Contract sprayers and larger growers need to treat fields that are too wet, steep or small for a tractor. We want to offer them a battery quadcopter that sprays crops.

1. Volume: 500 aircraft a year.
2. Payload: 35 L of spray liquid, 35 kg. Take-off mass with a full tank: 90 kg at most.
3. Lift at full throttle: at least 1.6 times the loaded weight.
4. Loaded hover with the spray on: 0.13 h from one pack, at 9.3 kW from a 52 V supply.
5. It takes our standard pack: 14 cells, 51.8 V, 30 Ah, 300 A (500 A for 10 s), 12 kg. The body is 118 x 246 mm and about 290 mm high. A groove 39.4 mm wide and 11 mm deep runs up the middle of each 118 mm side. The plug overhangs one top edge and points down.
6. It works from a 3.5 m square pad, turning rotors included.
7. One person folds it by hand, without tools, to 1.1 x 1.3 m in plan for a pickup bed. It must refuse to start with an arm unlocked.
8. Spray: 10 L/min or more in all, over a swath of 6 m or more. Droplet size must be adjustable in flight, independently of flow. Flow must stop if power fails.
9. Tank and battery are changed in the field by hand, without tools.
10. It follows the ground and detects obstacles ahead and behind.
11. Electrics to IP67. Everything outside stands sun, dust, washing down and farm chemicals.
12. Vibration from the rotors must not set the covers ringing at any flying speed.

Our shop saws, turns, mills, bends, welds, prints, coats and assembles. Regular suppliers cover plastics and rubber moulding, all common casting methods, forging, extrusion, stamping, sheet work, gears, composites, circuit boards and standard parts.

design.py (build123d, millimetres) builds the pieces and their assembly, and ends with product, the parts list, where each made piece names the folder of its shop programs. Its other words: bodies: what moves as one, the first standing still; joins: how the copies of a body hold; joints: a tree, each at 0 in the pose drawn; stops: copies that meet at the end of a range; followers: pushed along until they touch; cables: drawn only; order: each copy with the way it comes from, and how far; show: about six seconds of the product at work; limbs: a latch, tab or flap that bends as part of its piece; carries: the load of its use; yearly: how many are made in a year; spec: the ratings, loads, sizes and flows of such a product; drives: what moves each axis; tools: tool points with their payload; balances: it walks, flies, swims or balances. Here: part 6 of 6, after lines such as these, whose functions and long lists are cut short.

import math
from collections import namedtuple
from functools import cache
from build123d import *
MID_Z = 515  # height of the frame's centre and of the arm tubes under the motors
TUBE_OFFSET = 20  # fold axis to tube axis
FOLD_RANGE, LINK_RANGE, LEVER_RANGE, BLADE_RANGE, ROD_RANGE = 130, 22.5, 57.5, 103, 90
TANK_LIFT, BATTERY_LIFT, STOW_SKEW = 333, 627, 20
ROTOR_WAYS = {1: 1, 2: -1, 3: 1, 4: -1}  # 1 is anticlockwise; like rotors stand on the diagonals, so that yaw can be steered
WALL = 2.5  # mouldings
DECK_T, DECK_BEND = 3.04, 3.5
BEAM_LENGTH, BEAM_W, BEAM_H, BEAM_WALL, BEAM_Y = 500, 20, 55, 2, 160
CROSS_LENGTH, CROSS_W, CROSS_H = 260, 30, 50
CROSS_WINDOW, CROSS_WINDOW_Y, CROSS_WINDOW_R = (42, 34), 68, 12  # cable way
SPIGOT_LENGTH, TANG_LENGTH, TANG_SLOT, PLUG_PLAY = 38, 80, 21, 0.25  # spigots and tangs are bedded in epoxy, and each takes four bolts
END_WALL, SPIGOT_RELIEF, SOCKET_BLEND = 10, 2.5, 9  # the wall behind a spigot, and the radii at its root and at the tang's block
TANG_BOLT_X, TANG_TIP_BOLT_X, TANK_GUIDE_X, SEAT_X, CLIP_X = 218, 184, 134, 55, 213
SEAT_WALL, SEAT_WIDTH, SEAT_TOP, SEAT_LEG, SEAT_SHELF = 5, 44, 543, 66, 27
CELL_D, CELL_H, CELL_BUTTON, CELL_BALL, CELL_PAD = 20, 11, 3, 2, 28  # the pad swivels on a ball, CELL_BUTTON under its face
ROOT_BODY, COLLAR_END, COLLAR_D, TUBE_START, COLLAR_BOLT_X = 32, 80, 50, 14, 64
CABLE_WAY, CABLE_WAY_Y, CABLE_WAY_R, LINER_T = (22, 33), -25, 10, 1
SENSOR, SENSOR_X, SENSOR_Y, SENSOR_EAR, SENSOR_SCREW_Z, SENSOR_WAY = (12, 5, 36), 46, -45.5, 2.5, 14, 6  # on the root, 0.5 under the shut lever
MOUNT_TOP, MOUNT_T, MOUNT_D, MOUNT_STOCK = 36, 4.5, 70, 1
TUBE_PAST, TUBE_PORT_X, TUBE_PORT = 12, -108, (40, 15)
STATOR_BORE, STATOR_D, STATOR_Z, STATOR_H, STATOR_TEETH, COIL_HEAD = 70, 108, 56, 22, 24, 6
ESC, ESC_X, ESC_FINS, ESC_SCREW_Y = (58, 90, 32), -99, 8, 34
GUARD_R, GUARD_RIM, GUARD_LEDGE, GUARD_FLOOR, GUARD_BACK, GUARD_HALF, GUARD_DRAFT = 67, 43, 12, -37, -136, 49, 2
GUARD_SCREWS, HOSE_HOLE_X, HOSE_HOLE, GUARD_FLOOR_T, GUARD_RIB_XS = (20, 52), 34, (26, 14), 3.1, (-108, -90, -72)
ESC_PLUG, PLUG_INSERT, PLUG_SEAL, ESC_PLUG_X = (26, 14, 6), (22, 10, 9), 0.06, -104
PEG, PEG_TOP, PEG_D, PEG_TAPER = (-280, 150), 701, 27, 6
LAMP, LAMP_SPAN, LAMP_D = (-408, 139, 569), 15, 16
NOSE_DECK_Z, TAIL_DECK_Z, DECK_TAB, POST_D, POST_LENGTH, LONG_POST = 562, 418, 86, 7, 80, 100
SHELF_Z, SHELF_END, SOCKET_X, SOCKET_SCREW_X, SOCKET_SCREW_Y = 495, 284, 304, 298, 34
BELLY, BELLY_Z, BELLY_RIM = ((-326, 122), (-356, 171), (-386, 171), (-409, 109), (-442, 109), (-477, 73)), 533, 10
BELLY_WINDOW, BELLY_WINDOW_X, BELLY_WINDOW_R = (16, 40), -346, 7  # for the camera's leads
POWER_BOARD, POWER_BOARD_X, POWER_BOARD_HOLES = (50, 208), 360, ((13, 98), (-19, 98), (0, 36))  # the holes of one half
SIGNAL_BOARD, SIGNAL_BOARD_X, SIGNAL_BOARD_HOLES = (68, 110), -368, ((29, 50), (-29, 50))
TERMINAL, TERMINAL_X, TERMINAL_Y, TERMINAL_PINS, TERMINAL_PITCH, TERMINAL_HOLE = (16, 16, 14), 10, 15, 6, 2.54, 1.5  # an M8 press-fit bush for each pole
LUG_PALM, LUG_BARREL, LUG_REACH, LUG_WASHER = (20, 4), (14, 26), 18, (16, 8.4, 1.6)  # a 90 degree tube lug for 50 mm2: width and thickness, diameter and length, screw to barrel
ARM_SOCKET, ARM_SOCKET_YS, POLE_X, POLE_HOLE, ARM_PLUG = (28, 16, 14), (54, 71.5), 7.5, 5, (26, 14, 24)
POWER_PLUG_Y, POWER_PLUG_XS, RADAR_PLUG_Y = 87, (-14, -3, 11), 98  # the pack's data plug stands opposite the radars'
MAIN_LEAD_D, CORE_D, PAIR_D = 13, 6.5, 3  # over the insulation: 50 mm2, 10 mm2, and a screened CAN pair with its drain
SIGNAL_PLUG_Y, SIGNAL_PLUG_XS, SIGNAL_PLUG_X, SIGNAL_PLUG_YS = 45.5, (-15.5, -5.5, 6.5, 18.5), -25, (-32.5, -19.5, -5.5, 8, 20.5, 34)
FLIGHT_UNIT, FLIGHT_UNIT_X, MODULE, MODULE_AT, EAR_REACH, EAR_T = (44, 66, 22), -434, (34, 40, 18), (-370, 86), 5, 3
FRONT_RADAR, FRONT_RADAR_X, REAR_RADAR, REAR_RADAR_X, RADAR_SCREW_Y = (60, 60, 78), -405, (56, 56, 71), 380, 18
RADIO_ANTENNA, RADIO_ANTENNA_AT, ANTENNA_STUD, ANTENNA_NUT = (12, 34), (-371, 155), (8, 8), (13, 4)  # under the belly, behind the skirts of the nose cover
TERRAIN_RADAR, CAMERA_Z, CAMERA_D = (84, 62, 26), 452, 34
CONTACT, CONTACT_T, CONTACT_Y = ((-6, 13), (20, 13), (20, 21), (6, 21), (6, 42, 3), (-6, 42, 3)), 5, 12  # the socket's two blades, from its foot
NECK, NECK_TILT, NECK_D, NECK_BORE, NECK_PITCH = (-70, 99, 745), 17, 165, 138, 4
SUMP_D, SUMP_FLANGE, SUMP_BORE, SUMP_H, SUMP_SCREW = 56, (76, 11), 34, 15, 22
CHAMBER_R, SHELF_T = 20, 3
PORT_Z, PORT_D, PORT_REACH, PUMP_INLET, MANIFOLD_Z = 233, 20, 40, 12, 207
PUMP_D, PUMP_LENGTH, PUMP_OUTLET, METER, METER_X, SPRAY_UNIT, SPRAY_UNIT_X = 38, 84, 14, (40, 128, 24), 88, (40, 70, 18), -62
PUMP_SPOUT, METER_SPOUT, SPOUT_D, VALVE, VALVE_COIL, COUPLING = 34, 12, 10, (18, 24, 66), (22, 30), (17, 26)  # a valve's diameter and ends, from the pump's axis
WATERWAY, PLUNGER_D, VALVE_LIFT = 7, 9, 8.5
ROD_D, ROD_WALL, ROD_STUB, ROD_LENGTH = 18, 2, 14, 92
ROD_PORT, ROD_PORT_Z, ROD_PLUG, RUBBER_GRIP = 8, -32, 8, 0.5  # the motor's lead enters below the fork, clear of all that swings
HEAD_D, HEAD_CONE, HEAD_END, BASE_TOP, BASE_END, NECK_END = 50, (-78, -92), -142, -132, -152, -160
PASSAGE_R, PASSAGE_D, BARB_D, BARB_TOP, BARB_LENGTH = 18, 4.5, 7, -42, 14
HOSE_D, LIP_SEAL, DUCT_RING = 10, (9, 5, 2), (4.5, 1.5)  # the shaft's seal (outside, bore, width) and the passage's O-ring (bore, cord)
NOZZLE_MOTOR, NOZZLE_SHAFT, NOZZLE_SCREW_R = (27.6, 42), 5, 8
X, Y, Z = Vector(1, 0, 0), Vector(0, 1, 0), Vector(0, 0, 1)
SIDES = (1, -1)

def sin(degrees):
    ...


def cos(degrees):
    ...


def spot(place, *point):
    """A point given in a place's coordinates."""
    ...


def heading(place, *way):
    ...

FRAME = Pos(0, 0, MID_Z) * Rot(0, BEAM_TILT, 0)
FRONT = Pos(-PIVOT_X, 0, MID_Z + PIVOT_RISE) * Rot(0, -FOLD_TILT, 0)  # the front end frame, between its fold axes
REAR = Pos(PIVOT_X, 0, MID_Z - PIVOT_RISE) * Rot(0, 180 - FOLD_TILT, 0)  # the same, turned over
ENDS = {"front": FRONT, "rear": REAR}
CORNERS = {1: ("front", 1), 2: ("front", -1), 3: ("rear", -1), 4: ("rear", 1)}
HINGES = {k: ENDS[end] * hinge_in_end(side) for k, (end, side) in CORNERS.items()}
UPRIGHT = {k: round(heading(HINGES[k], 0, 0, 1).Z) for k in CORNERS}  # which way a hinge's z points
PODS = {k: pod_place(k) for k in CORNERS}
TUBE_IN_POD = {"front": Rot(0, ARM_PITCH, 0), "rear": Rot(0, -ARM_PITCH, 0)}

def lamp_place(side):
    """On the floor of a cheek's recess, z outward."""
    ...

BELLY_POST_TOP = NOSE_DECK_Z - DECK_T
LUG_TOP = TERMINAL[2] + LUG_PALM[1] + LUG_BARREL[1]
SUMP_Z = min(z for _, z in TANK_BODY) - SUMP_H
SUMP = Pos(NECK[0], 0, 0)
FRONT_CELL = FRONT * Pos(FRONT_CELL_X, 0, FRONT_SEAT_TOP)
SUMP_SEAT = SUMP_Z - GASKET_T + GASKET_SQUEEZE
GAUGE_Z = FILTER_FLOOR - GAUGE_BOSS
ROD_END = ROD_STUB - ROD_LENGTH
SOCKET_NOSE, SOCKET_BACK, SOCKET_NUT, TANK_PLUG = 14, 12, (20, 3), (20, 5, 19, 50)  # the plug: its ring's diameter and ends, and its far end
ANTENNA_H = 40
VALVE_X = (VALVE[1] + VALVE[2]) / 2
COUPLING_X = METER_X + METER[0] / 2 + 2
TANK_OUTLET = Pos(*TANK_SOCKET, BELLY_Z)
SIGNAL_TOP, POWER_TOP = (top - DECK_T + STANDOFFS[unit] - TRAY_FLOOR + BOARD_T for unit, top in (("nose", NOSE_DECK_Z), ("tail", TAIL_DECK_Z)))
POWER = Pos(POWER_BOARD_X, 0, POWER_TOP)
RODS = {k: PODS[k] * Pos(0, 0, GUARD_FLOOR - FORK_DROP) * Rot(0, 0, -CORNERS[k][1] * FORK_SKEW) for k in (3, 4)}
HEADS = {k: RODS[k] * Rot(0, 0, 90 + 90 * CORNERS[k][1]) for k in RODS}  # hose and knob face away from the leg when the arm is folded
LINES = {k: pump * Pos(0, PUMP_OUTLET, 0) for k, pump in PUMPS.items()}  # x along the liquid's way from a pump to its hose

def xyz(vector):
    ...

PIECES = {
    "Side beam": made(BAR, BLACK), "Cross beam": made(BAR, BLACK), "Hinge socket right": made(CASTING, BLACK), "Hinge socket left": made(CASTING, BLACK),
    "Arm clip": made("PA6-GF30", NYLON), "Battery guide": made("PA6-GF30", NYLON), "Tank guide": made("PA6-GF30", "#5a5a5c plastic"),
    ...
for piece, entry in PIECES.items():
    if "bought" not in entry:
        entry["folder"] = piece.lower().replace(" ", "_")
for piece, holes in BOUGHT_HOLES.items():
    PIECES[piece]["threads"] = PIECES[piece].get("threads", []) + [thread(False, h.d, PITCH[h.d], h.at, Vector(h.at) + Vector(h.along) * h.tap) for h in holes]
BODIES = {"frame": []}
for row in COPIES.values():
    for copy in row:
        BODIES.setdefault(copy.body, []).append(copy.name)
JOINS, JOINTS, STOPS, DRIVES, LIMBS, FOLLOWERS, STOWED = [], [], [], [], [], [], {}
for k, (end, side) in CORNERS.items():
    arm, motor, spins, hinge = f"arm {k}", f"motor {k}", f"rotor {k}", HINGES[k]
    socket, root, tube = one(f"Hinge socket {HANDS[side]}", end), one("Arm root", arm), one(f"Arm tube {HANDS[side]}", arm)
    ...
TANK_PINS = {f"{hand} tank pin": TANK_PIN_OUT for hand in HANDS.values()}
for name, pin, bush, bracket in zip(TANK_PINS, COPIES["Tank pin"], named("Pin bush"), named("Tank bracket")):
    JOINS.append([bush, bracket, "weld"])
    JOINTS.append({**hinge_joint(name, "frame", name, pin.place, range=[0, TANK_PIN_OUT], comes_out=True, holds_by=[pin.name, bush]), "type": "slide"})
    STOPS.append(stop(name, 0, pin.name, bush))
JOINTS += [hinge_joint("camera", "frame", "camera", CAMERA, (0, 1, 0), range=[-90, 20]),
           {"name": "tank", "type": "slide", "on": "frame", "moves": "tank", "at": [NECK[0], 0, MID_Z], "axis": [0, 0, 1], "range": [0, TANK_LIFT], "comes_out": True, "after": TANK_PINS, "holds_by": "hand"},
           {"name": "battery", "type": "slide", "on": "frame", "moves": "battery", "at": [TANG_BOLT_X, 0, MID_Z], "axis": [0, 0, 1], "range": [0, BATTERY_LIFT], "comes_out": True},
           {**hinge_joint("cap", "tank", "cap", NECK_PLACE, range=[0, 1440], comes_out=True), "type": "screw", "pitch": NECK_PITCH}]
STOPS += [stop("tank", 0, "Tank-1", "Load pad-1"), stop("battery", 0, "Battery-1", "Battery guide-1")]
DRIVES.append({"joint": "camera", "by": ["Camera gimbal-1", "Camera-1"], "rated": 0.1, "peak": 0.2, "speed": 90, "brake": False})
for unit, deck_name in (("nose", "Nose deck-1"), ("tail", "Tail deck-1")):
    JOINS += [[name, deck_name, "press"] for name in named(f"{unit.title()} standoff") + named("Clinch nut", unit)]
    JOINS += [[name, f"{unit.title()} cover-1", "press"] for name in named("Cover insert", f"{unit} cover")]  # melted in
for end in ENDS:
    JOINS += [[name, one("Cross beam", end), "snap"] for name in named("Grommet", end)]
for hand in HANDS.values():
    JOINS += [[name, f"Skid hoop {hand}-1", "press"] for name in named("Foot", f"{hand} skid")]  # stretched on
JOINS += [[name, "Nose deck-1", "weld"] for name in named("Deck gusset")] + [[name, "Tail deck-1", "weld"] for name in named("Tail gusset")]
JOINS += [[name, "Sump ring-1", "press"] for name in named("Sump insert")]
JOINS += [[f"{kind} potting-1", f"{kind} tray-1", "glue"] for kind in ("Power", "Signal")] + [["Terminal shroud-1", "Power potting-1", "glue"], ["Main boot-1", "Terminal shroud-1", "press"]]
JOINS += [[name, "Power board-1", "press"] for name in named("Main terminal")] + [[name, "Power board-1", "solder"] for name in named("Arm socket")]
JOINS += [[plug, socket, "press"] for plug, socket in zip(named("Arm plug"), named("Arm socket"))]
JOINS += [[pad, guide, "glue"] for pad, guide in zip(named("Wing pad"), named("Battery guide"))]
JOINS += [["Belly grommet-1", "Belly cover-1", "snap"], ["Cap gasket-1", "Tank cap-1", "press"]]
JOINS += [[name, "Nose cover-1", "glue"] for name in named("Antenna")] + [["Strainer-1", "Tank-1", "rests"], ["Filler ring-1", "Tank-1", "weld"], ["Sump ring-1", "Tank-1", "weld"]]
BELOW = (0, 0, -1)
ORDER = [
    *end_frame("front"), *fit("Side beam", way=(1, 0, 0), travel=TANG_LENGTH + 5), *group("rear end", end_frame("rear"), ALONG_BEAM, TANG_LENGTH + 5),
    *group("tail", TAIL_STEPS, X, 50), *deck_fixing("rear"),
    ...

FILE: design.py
# ---- Cables and hoses
# Main rail: the battery, 51.8 V (60.9 V full), 180 A in hover with the spray on at 72 kg and 200 A at 77.5 kg, 490 A for seconds, switched and fused inside the pack. Socket, two 50 mm2 leads with crimped lugs,
#   M8 terminals and power board, all for 500 A. The pack's gauge reports current, charge, cell voltages, temperature and warnings by the socket's CAN pins and their lead to the power board;
#   the flight controller warns, returns or lands on them before the pack's protection would trip.
#   Rotors 1 to 4: a controller in each pod (80 A, 150 A peak phase current, no brake, no encoder); two single 10 mm2 silicone cores and a CAN pair reach it from the power board, with a sealed plug
#   at each end; three 8 mm2 phase leads reach the stator. The front arms' cores run inside the side beams. Cores and hose are formed to a coil in the arm, and give 66 mm for the 55 that the fold takes.
#   Nozzle motors: 5.8 A each, by a four-core lead (52 V and CAN) from the rear controllers' own outlets (12 A fuses), through the guard and the rod's side. Each driver is a node on the CAN bus:
#   the flight controller sets its speed for the droplet size, starts it before the valves open and stops it after they shut. It stands still while the aircraft is disarmed or no command comes.
# Three rails of 51.8 V leave the power board, each behind its own fuse that breaks 1.5 kA, so that no fault in the wet gear reaches the flight controller:
#   Pumps, 5 A fuse, 3.4 A: by the bus cable in the right beam, the signal board and the tank's socket under the belly to the spray controller, which drives both pumps
#   and both valves (shut without power), and reads meter and level probe. It has a CAN bus of its own to the flight controller.
#   Standby, 1 A fuse, 0.1 A: by the same cable to the flight controller's second input.
#   Avionics, 2 A fuse, 0.7 A: by the bus cable in the left beam to the signal board's converter. 12 V, 2.5 A: flight controller and radio; behind 2 A, lamps and camera;
#   behind 1 A, radars and lock sensors. 5 V, 0.5 A, from its regulator: receiver and load cells. The rear radars, lock sensors and load cells plug into the power board.
# Two coaxial leads join the radio to its antennas, which hang under the belly, below the deck and outside the tank's flanks.
# Each lock sensor's lead lies in a rolling loop inside its arm, which gives 70 mm for the 45 that the fold takes.
# There is no stop button: a stick command stops the motors, the pack's own button cuts the supply, and the lock sensors block arming until each lever lies shut on its arm.
# For IP67 both boards are potted in their trays, their plugs are sealed, and the two main terminals stand in a potted shroud under a boot.
# The boards' small plugs are of two series that don't mate, and like plugs carry like supplies. The two bus cables are cut to length, so that neither reaches the other's socket.
# The cables of HOSE_D are hoses, 10 x 7, from the meter's couplings to the nozzles
WORLD = Location()


def via(body, place, point, way):
    return [body, xyz(spot(place, *point)), xyz(heading(place, *way).normalized())]


def fixed(point, way, place=WORLD):
    return via("frame", place, point, way)


def cable(d, *through, finish="black rubber"):
    return {"d": d, "finish": finish, "through": list(through)}


def backward(points):
    return [[body, at, [-v for v in way]] for body, at, way in reversed(points)]


PLUG_H, OVER_PLUGS = 14, SIGNAL_TOP + 34


def power_plug(n, side):
    return fixed((POWER_BOARD_X + POWER_PLUG_XS[n], side * POWER_PLUG_Y, POWER_TOP + PLUG_H), BELOW)


def side_plug(n, side):
    return fixed((SIGNAL_BOARD_X + SIGNAL_PLUG_XS[n], side * SIGNAL_PLUG_Y, SIGNAL_TOP + PLUG_H), BELOW)


def front_plug(n):
    return fixed((SIGNAL_BOARD_X + SIGNAL_PLUG_X, SIGNAL_PLUG_YS[n], SIGNAL_TOP + PLUG_H), BELOW)


def through_spigot(end, side, x, z, rise=0):
    """From a socket's room into the cross beam and out of its window."""
    frame = ENDS[end]
    lined = [fixed((x, side * y, z), (0, -side, 0), frame) for y in (CROSS_LENGTH / 2 + END_WALL, CROSS_LENGTH / 2 - SPIGOT_LENGTH)]
    return [*lined, fixed((-CROSS_W / 2, side * (CROSS_WINDOW_Y - 1.4 * x), z), (-0.75, -side * 0.65, rise), frame)]


def along_beam(side, y, z):
    return [fixed((way * (BEAM_LENGTH / 2 + 2), side * (BEAM_Y + y), z), (1, 0, 0), FRAME) for way in (-1, 1)]


def to_radio(x):
    """Over the deck's edge and down to an antenna port."""
    return [fixed((MODULE_AT[0] + x, 120, 598), (0, -1, 0.2)), fixed((MODULE_AT[0] + x, MODULE_AT[1] + 14, NOSE_DECK_Z + MODULE[2]), BELOW)]


COIL_R, COIL_FROM, COIL_PITCH, COIL_TURNS = 11.5, 112, 104, 4
ARM_CORES = ((CORE_D, -4.8, (0, 3.4), "black rubber"), (CORE_D, 1.8, (0, -3.4), "red rubber"), (PAIR_D, 6.7, (-6, 0), "black rubber"))  # diameter, height in the upright band that they form, place in the controller's plug
LANES, LANE_DROP, BUS_LANE, SENSE_LANE = {"front": 0.9, "rear": -5.8}, 2, (6.8, -4), (-3, -8.5)  # side by side in a spigot's liner
LOOP_TIP, LOOP_HALF, LOOP_Z = 104, 9, 14  # a lock sensor's rolling loop, against the tube's wall


def coil(k, start):
    """Slack inside an arm's tube, from the root outward: a helix that starts at an angle from the hinge's y."""
    turn, points = -UPRIGHT[k], []
    for n in range(4 * COIL_TURNS + 1):
        angle, round_it = start + 90 * n * turn, 2 * math.pi * COIL_R * turn
        points.append(via(f"arm {k}", HINGES[k], (COIL_FROM + COIL_PITCH * n / 4, COIL_R * cos(angle) - TUBE_OFFSET, COIL_R * sin(angle)), (COIL_PITCH, -round_it * sin(angle), round_it * cos(angle))))
    return points


CABLES = []

for k, (end, side) in CORNERS.items():
    arm, hinge, pod, front = f"arm {k}", HINGES[k], PODS[k], end == "front"
    tube, up = pod * TUBE_IN_POD[end], UPRIGHT[k]
    for d, z, (x, y), finish in ARM_CORES:
        lead = [via(arm, pod, (ESC_PLUG_X + x, -up * y, MOUNT_TOP - ESC_PLUG[2]), (-0.5, 0, -1)), via(arm, tube, (TUBE_PORT_X - 22 + x, -up * y, 6 + z / 2), (-1, 0, -0.5)),
                *backward(coil(k, 180 - 6 * up * z)), via(arm, hinge, (SENSOR_X, -TUBE_OFFSET - 8, up * z), (-1, 0, 0)), via(arm, hinge, (1, CABLE_WAY_Y - 5, up * z), (-1, 0, 0))]
        if front:
            lead += [fixed((9, side * 188, z - 4), (0.55, -side * 0.8, -0.1), FRONT), *along_beam(side, 1.5, z - 1), fixed((15, side * 158, -z - 2), (-0.85, -side * 0.5, 0.2), REAR)]
        else:
            lead += [fixed((-6, side * 185, LANE_DROP - z), (0.1, -side, 0), REAR)]
        plug = fixed((-ARM_PLUG[0] / 2, side * ARM_SOCKET_YS[not front], ARM_SOCKET[2] + ARM_PLUG[2] / 2 + z), X, POWER)
        CABLES.append(cable(d, *lead, *through_spigot("rear", side, LANES[end], LANE_DROP - z), plug, finish=finish))
    for y in (-9, 0, 9):
        CABLES.append(cable(5, via(arm, pod, (-STATOR_D / 2 + 9, y, STATOR_Z - COIL_HEAD), (-0.5, 0, -1)), via(arm, pod, (ESC_X + ESC[0] / 2, y, MOUNT_TOP + 5), (-1, 0, 0))))
    loop = [((SENSOR_X - 1, SENSOR_Y + TUBE_OFFSET, -1), (0.05, 1, 0.05)), ((SENSOR_X + 7, -13.5, 5), (1, 0.3, 0.7)), ((LOOP_TIP - LOOP_HALF, -LOOP_HALF, LOOP_Z), (1, 0, 0)), ((LOOP_TIP, 0, LOOP_Z + 2), (0, 1, 0)),
            ((LOOP_TIP - LOOP_HALF, LOOP_HALF, LOOP_Z), (-1, 0, 0)), ((SENSOR_X, 4, LOOP_Z - 1), (-1, -0.2, 0)), ((TUBE_START, -4, 12), (-1, 0, 0)), ((1, -4, 12), (-1, 0, 0))]
    sense = [via(arm, hinge, (x, y - TUBE_OFFSET, side * z), (u, v, side * w)) for (x, y, z), (u, v, w) in loop]
    sense += [fixed((-4, side * 180, -12), (0, -side, 0), ENDS[end]), *through_spigot(end, side, *SENSE_LANE)]
    CABLES.append(cable(2.5, *sense, *([fixed((-329, side * 66, 600), (0, 0, 1)), fixed((-338, side * 54, OVER_PLUGS - 6), (-1, -side * 0.7, 0)), side_plug(3, side)] if front
                                       else [fixed((335, side * 78, 472), (0.6, side, -0.2)), power_plug(0, side)])))
    if k in RODS:
        stem, fork, head = f"spray rod {k}", RODS[k], HEADS[k]
        CABLES.append(cable(4.5, via(arm, pod, (ESC_X + ESC[0] / 2, side * 38, MOUNT_TOP + 5), (1, 0, -0.3)), via(arm, pod, (-39, side * 35, 22), (0.3, -side * 0.1, -1)), via(arm, pod, (-18, side * 28, -16), (1, -side * 0.1, -0.4)),
                            via(arm, pod, (16, side * 24, -20), (1, -side * 0.4, -0.1)), via(arm, pod, (HOSE_HOLE_X, side * 8, GUARD_FLOOR), BELOW),
                            via(arm, fork, (46, side * 16, -16), BELOW), via(stem, fork, (ROD_D / 2, 0, ROD_PORT_Z), (-1, 0, -0.1)), via(stem, fork, (-4, 0, ROD_PORT_Z - 17), BELOW),
                            via(stem, fork, (0, 0, ROD_END), BELOW), via(stem, fork, (0, 0, BASE_TOP + NOZZLE_MOTOR[1]), BELOW)))
        CABLES.append(cable(HOSE_D, via("tank", LINES[k], (COUPLING_X + COUPLING[1], 0, 0), (1, 0, 0)), fixed((140, side * 150, 380), (0.2, side * 0.3, 1)),
                            fixed((205, side * 180, 436), (1, side * 0.1, 0.15)), fixed((28, side * 196, -6), (-1, side * 0.45, 0), REAR),
                            via(arm, hinge, (1, CABLE_WAY_Y + 4, -7 * side), (1, 0, 0)), via(arm, hinge, (SENSOR_X, -TUBE_OFFSET + 5, -6 * side), (1, 0, 0)), *coil(k, 0),
                            via(arm, tube, (TUBE_PORT_X - 28, 0, -10), (1, 0, 0)), via(arm, tube, (2, 0, -6), (1, 0, 0)), via(arm, pod, (HOSE_HOLE_X, -side * 4, GUARD_FLOOR), BELOW),
                            via(stem, head, (0, PASSAGE_R, BARB_TOP), BELOW)))
        CABLES.append(cable(2.5, fixed((SEAT_X + CELL_D / 2, side * BEAM_Y, SEAT_TOP + 4), (1, 0, 0)), fixed((110, side * BEAM_Y, 526), (1, 0, -0.25)), fixed((235, side * BEAM_Y, 505), (1, 0, 0)),
                            fixed((320, side * 110, 497), (0.7, -side * 0.6, -0.1)), fixed((POWER_BOARD_X - 4, side * (POWER_PLUG_Y + 3), 472), (0.1, -side * 0.2, -1)), power_plug(1, side)))
        CABLES.append(cable(2.5, via("tank", LINES[k], (VALVE_X, 10 + VALVE_COIL[1], 0), (0, 1, 0)), via("tank", SUMP, (0, side * 104, PORT_Z - 25), (-1, 0, 0)),
                            via("tank", SUMP, (SPRAY_UNIT_X, side * SPRAY_UNIT[1] / 2, PORT_Z), (0, -side, 0.3))))
for side, finish in zip(SIDES, ("black rubber", "red rubber")):
    CABLES.append(cable(MAIN_LEAD_D, fixed((SOCKET_X + 20, side * CONTACT_Y, SHELF_Z + 17), (1, 0, -0.35)), fixed((TERMINAL_X - LUG_REACH, side * TERMINAL_Y, LUG_TOP), BELOW, POWER), finish=finish))
    CABLES.append(cable(2.5, fixed((PEG[0], side * PEG[1], PEG_TOP - WALL - ANTENNA_H), BELOW), fixed((-310, side * 110, 640), (-0.6, -side * 0.8, 0)),
                        fixed((MODULE_AT[0] + 6 * side, -MODULE_AT[1], NOSE_DECK_Z + MODULE[2] + 45), (-0.2, -0.3, -1)), fixed((MODULE_AT[0] + 6 * side, -MODULE_AT[1], NOSE_DECK_Z + MODULE[2]), BELOW)))
    CABLES.append(cable(3, fixed((LAMP_SPAN, 0, -12), BELOW, lamp_place(side)), fixed((-387, side * 108, 596), (0, -side, 0.6)), fixed((-385, side * 62, OVER_PLUGS - 4), (0, -side, 0)), side_plug(0, side)))
    CABLES.append(cable(3, fixed((MODULE_AT[0], side * (MODULE_AT[1] - 12), NOSE_DECK_Z + MODULE[2]), Z), fixed((MODULE_AT[0] - 2, side * 60, OVER_PLUGS - 4), (0, -side, 0)), side_plug(1, side)))
    CABLES.append(cable(3, via("tank", SUMP, (-PUMP_D / 2 + 2, side * 95, PORT_Z), (-1, 0, 0)), via("tank", SUMP, (SPRAY_UNIT_X - 10, side * SPRAY_UNIT[1] / 2, PORT_Z + 4), (0, -side, 0))))
    CABLES.append(cable(5, *backward([side_plug(2, side)]), fixed((-344, side * 50, OVER_PLUGS - 3), (1, side * 0.2, 0)), fixed((-327, side * 54, 604), BELOW), *backward(through_spigot("front", side, 5, 5, 0.7)),
                        *along_beam(side, -4.5, 4), fixed((16, side * 151, -6), (-0.8, -side * 0.6, 0.1), REAR), *through_spigot("rear", side, *BUS_LANE, -0.5),
                        fixed((345, side * 56, 482), (1, side * 0.5, 0.1)), fixed((368, side * 79, 472), (0.3, side * 0.7, -0.8)), power_plug(2, side)))
CABLES += [
    cable(4, fixed((REAR_RADAR_X + 17, 0, TAIL_DECK_Z - DECK_T), Z), fixed((REAR_RADAR_X + 11, 10, 462), (-0.5, 0.6, 0.8)), fixed((372, 62, 488), (-0.3, 1, 0)), fixed((0, RADAR_PLUG_Y, PLUG_H), BELOW, POWER)),
    cable(PAIR_D, fixed((SOCKET_X + 20, -30, SHELF_Z + 17), X), fixed((350, -70, 498), (0.4, -1, -0.6)), fixed((0, -RADAR_PLUG_Y, PLUG_H), BELOW, POWER)),  # the pack's data
    cable(2.5, fixed((*RADIO_ANTENNA_AT, BELLY_Z + ANTENNA_STUD[1]), Z), *to_radio(-6)),
    cable(2.5, fixed((RADIO_ANTENNA_AT[0], -RADIO_ANTENNA_AT[1], BELLY_Z + ANTENNA_STUD[1]), Z), *(fixed((RADIO_ANTENNA_AT[0] + 2, y, 551), Y) for y in (-144, 130)),
          fixed((RADIO_ANTENNA_AT[0] + 5, 141, 562), Z), *to_radio(4)),
    cable(3, fixed((REAR_RADAR_X - 45, 0, TAIL_DECK_Z - DECK_T - REAR_RADAR[2]), Z), fixed((REAR_RADAR_X - REAR_RADAR[0] / 2, 0, TAIL_DECK_Z - 50), (1, 0, 0))),
    *(cable(4, fixed((FLIGHT_UNIT_X + 8, SIGNAL_PLUG_YS[n], NOSE_DECK_Z + FLIGHT_UNIT[2]), Z), fixed((-410, SIGNAL_PLUG_YS[n], OVER_PLUGS - 2), (1, 0, 0)), front_plug(n)) for n in (2, 3)),
    cable(3, fixed((FRONT_RADAR_X, 0, BELLY_POST_TOP), Z), fixed((FRONT_RADAR_X - 8, 12, 606), (0, 0.3, 1)), fixed((-403, SIGNAL_PLUG_YS[4] - 1, OVER_PLUGS - 9), (1, 0.2, 0)), front_plug(4)),
    cable(3, fixed((FRONT_RADAR_X + 12, 22, CAMERA_Z + 12), (1, 0, 0)), fixed((BELLY_WINDOW_X, 0, BELLY_Z), Z), fixed((-336, 34, 550), (0.3, 1, 0.1)), fixed((-329, 50, 566), Z), fixed((-327, 48, 604), Z),
          fixed((-362, SIGNAL_PLUG_YS[5], OVER_PLUGS + 6), (-1, 0, 0)), front_plug(5)),
    cable(4, fixed((FRONT_RADAR_X + 12, 22, CAMERA_Z + 4), (1, 0, 0)), fixed((BELLY_WINDOW_X, 10, BELLY_Z), Z), fixed((-342, 50, 550), (0.2, 1, 0)), fixed((-329, 84, 566), Z),
          fixed((-345, MODULE_AT[1], 602), (-1, 0, 0)), fixed((MODULE_AT[0] + 8, MODULE_AT[1], NOSE_DECK_Z + MODULE[2]), BELOW)),
    cable(2.5, fixed((-CELL_D / 2, 0, 4), (-1, 0, 0), FRONT_CELL), fixed((-320, -10, 618), (-1, -0.1, 0.3)), fixed((-378, SIGNAL_PLUG_YS[1], OVER_PLUGS - 2), (-1, 0, 0)), front_plug(1)),
    cable(5, fixed((0, 0, SOCKET_BACK), (1, 0.2, 0.6), TANK_OUTLET), fixed((-327.5, -52, 563), (0.1, 0.4, 1)), fixed((-327, -42, 606), Z), fixed((-362, SIGNAL_PLUG_YS[0], OVER_PLUGS + 6), (-1, 0, 0)), front_plug(0)),
    cable(5, via("tank", SUMP, (SPRAY_UNIT_X - 30, -20, PORT_Z + 4), (-1, 0, 0)), fixed((0, 0, -TANK_PLUG[3]), Z, TANK_OUTLET)),
    cable(3, via("tank", SUMP, (0, 0, GAUGE_Z - 4), BELOW), via("tank", SUMP, (-30, 0, GAUGE_Z - 16), (-1, 0, 0.1)), via("tank", SUMP, (SPRAY_UNIT_X - 10, 0, SUMP_SEAT - SHELF_T - SPRAY_UNIT[2]), Z)),
    cable(3, via("tank", SUMP, (METER_X - METER[0] / 2, 30, PORT_Z - 4), (-1, 0, -0.2)), via("tank", SUMP, (0, 35, MANIFOLD_Z + 2), (-1, 0, 0)), via("tank", SUMP, (SPRAY_UNIT_X + 10, 26, PORT_Z + 2), (-1, 0, 0.2))),
]

FLOWS = [{"of": "water", "bar": 0.05, "in": [NECK[0], 10, SUMP_Z + SUMP_H], "out": xyz(spot(line, COUPLING_X + COUPLING[1] - 2, 0, 0)), "open": {f"valve {k}": VALVE_LIFT}, "shut": {f"valve {k}": 0}, "bore": 1.5}
         for k, line in LINES.items()]
FLOWS += [{"of": "water", "bar": 2, "in": xyz(spot(head, 0, PASSAGE_R, BARB_TOP - 2)), "out": xyz(spot(head, 0, PASSAGE_R, BASE_END + 1)), "bore": 4} for head in HEADS.values()]
SPINNING = {**{f"rotor {k}": 1080 * way for k, way in ROTOR_WAYS.items()}, **{f"disc {k}": -2160 for k in RODS}}
LINKS = {f"link {k}": LINK_RANGE for k in CORNERS}
UNLATCHED = {joint: angle for joint, angle in STOWED.items() if joint not in LINKS}
product = {
    "name": "Agricultural spraying quadcopter",
    "yearly": 500,
    "pieces": PIECES,
    "bodies": BODIES,
    "joins": JOINS,
    "joints": JOINTS,
    "stops": STOPS,
    "limbs": LIMBS,
    "followers": FOLLOWERS,
    "drives": DRIVES,
    "balances": True,
    "tools": [{"on": "Tank-1", "at": [NECK[0], 0, MID_Z], "payload_kg": 35}],
    "cables": CABLES,
    "order": ORDER,
    "show": [{"move": TANK_PINS, "seconds": 0.1},
             {"move": {"tank": TANK_LIFT, "battery": BATTERY_LIFT}, "seconds": 0.6},
             {"move": {"tank": 0, "battery": 0, **UNLATCHED}, "seconds": 0.7},
             {"move": {**LINKS, **dict.fromkeys(TANK_PINS, 0)}, "seconds": 0.2},
             *({"move": {f"fold {k}": angle for k in CORNERS if CORNERS[k][0] == end}, "seconds": 0.55}  # the rear arms fold first and spread last
               for end, angle in (("rear", FOLD_RANGE), ("front", FOLD_RANGE), ("front", 0), ("rear", 0))),
             {"move": dict.fromkeys(LINKS, 0), "seconds": 0.2},
             {"move": dict.fromkeys(UNLATCHED, 0), "seconds": 0.5},
             {"move": {f"valve {k}": VALVE_LIFT for k in LINES}, "seconds": 0.1},
             {"move": {**SPINNING, "camera": -70}, "seconds": 2.3, "steady": True}],
    "carries": [{"on": ["Tank-1"], "newtons": 345}],
    "spec": {"size": [2560, 2460, 790], "grams": 37000,
             "volts": 52, "watts": 9300, "ip": 67, "run_hours": 0.13, "flows": FLOWS,
             "loads": [{"on": f"Motor mount {end}-1", "newtons": 350, "way": [0, 0, 1], "at": xyz(spot(PODS[k], 0, 0, MOUNT_TOP))} for end, k in (("front", 1), ("rear", 3))]},  # full thrust
}
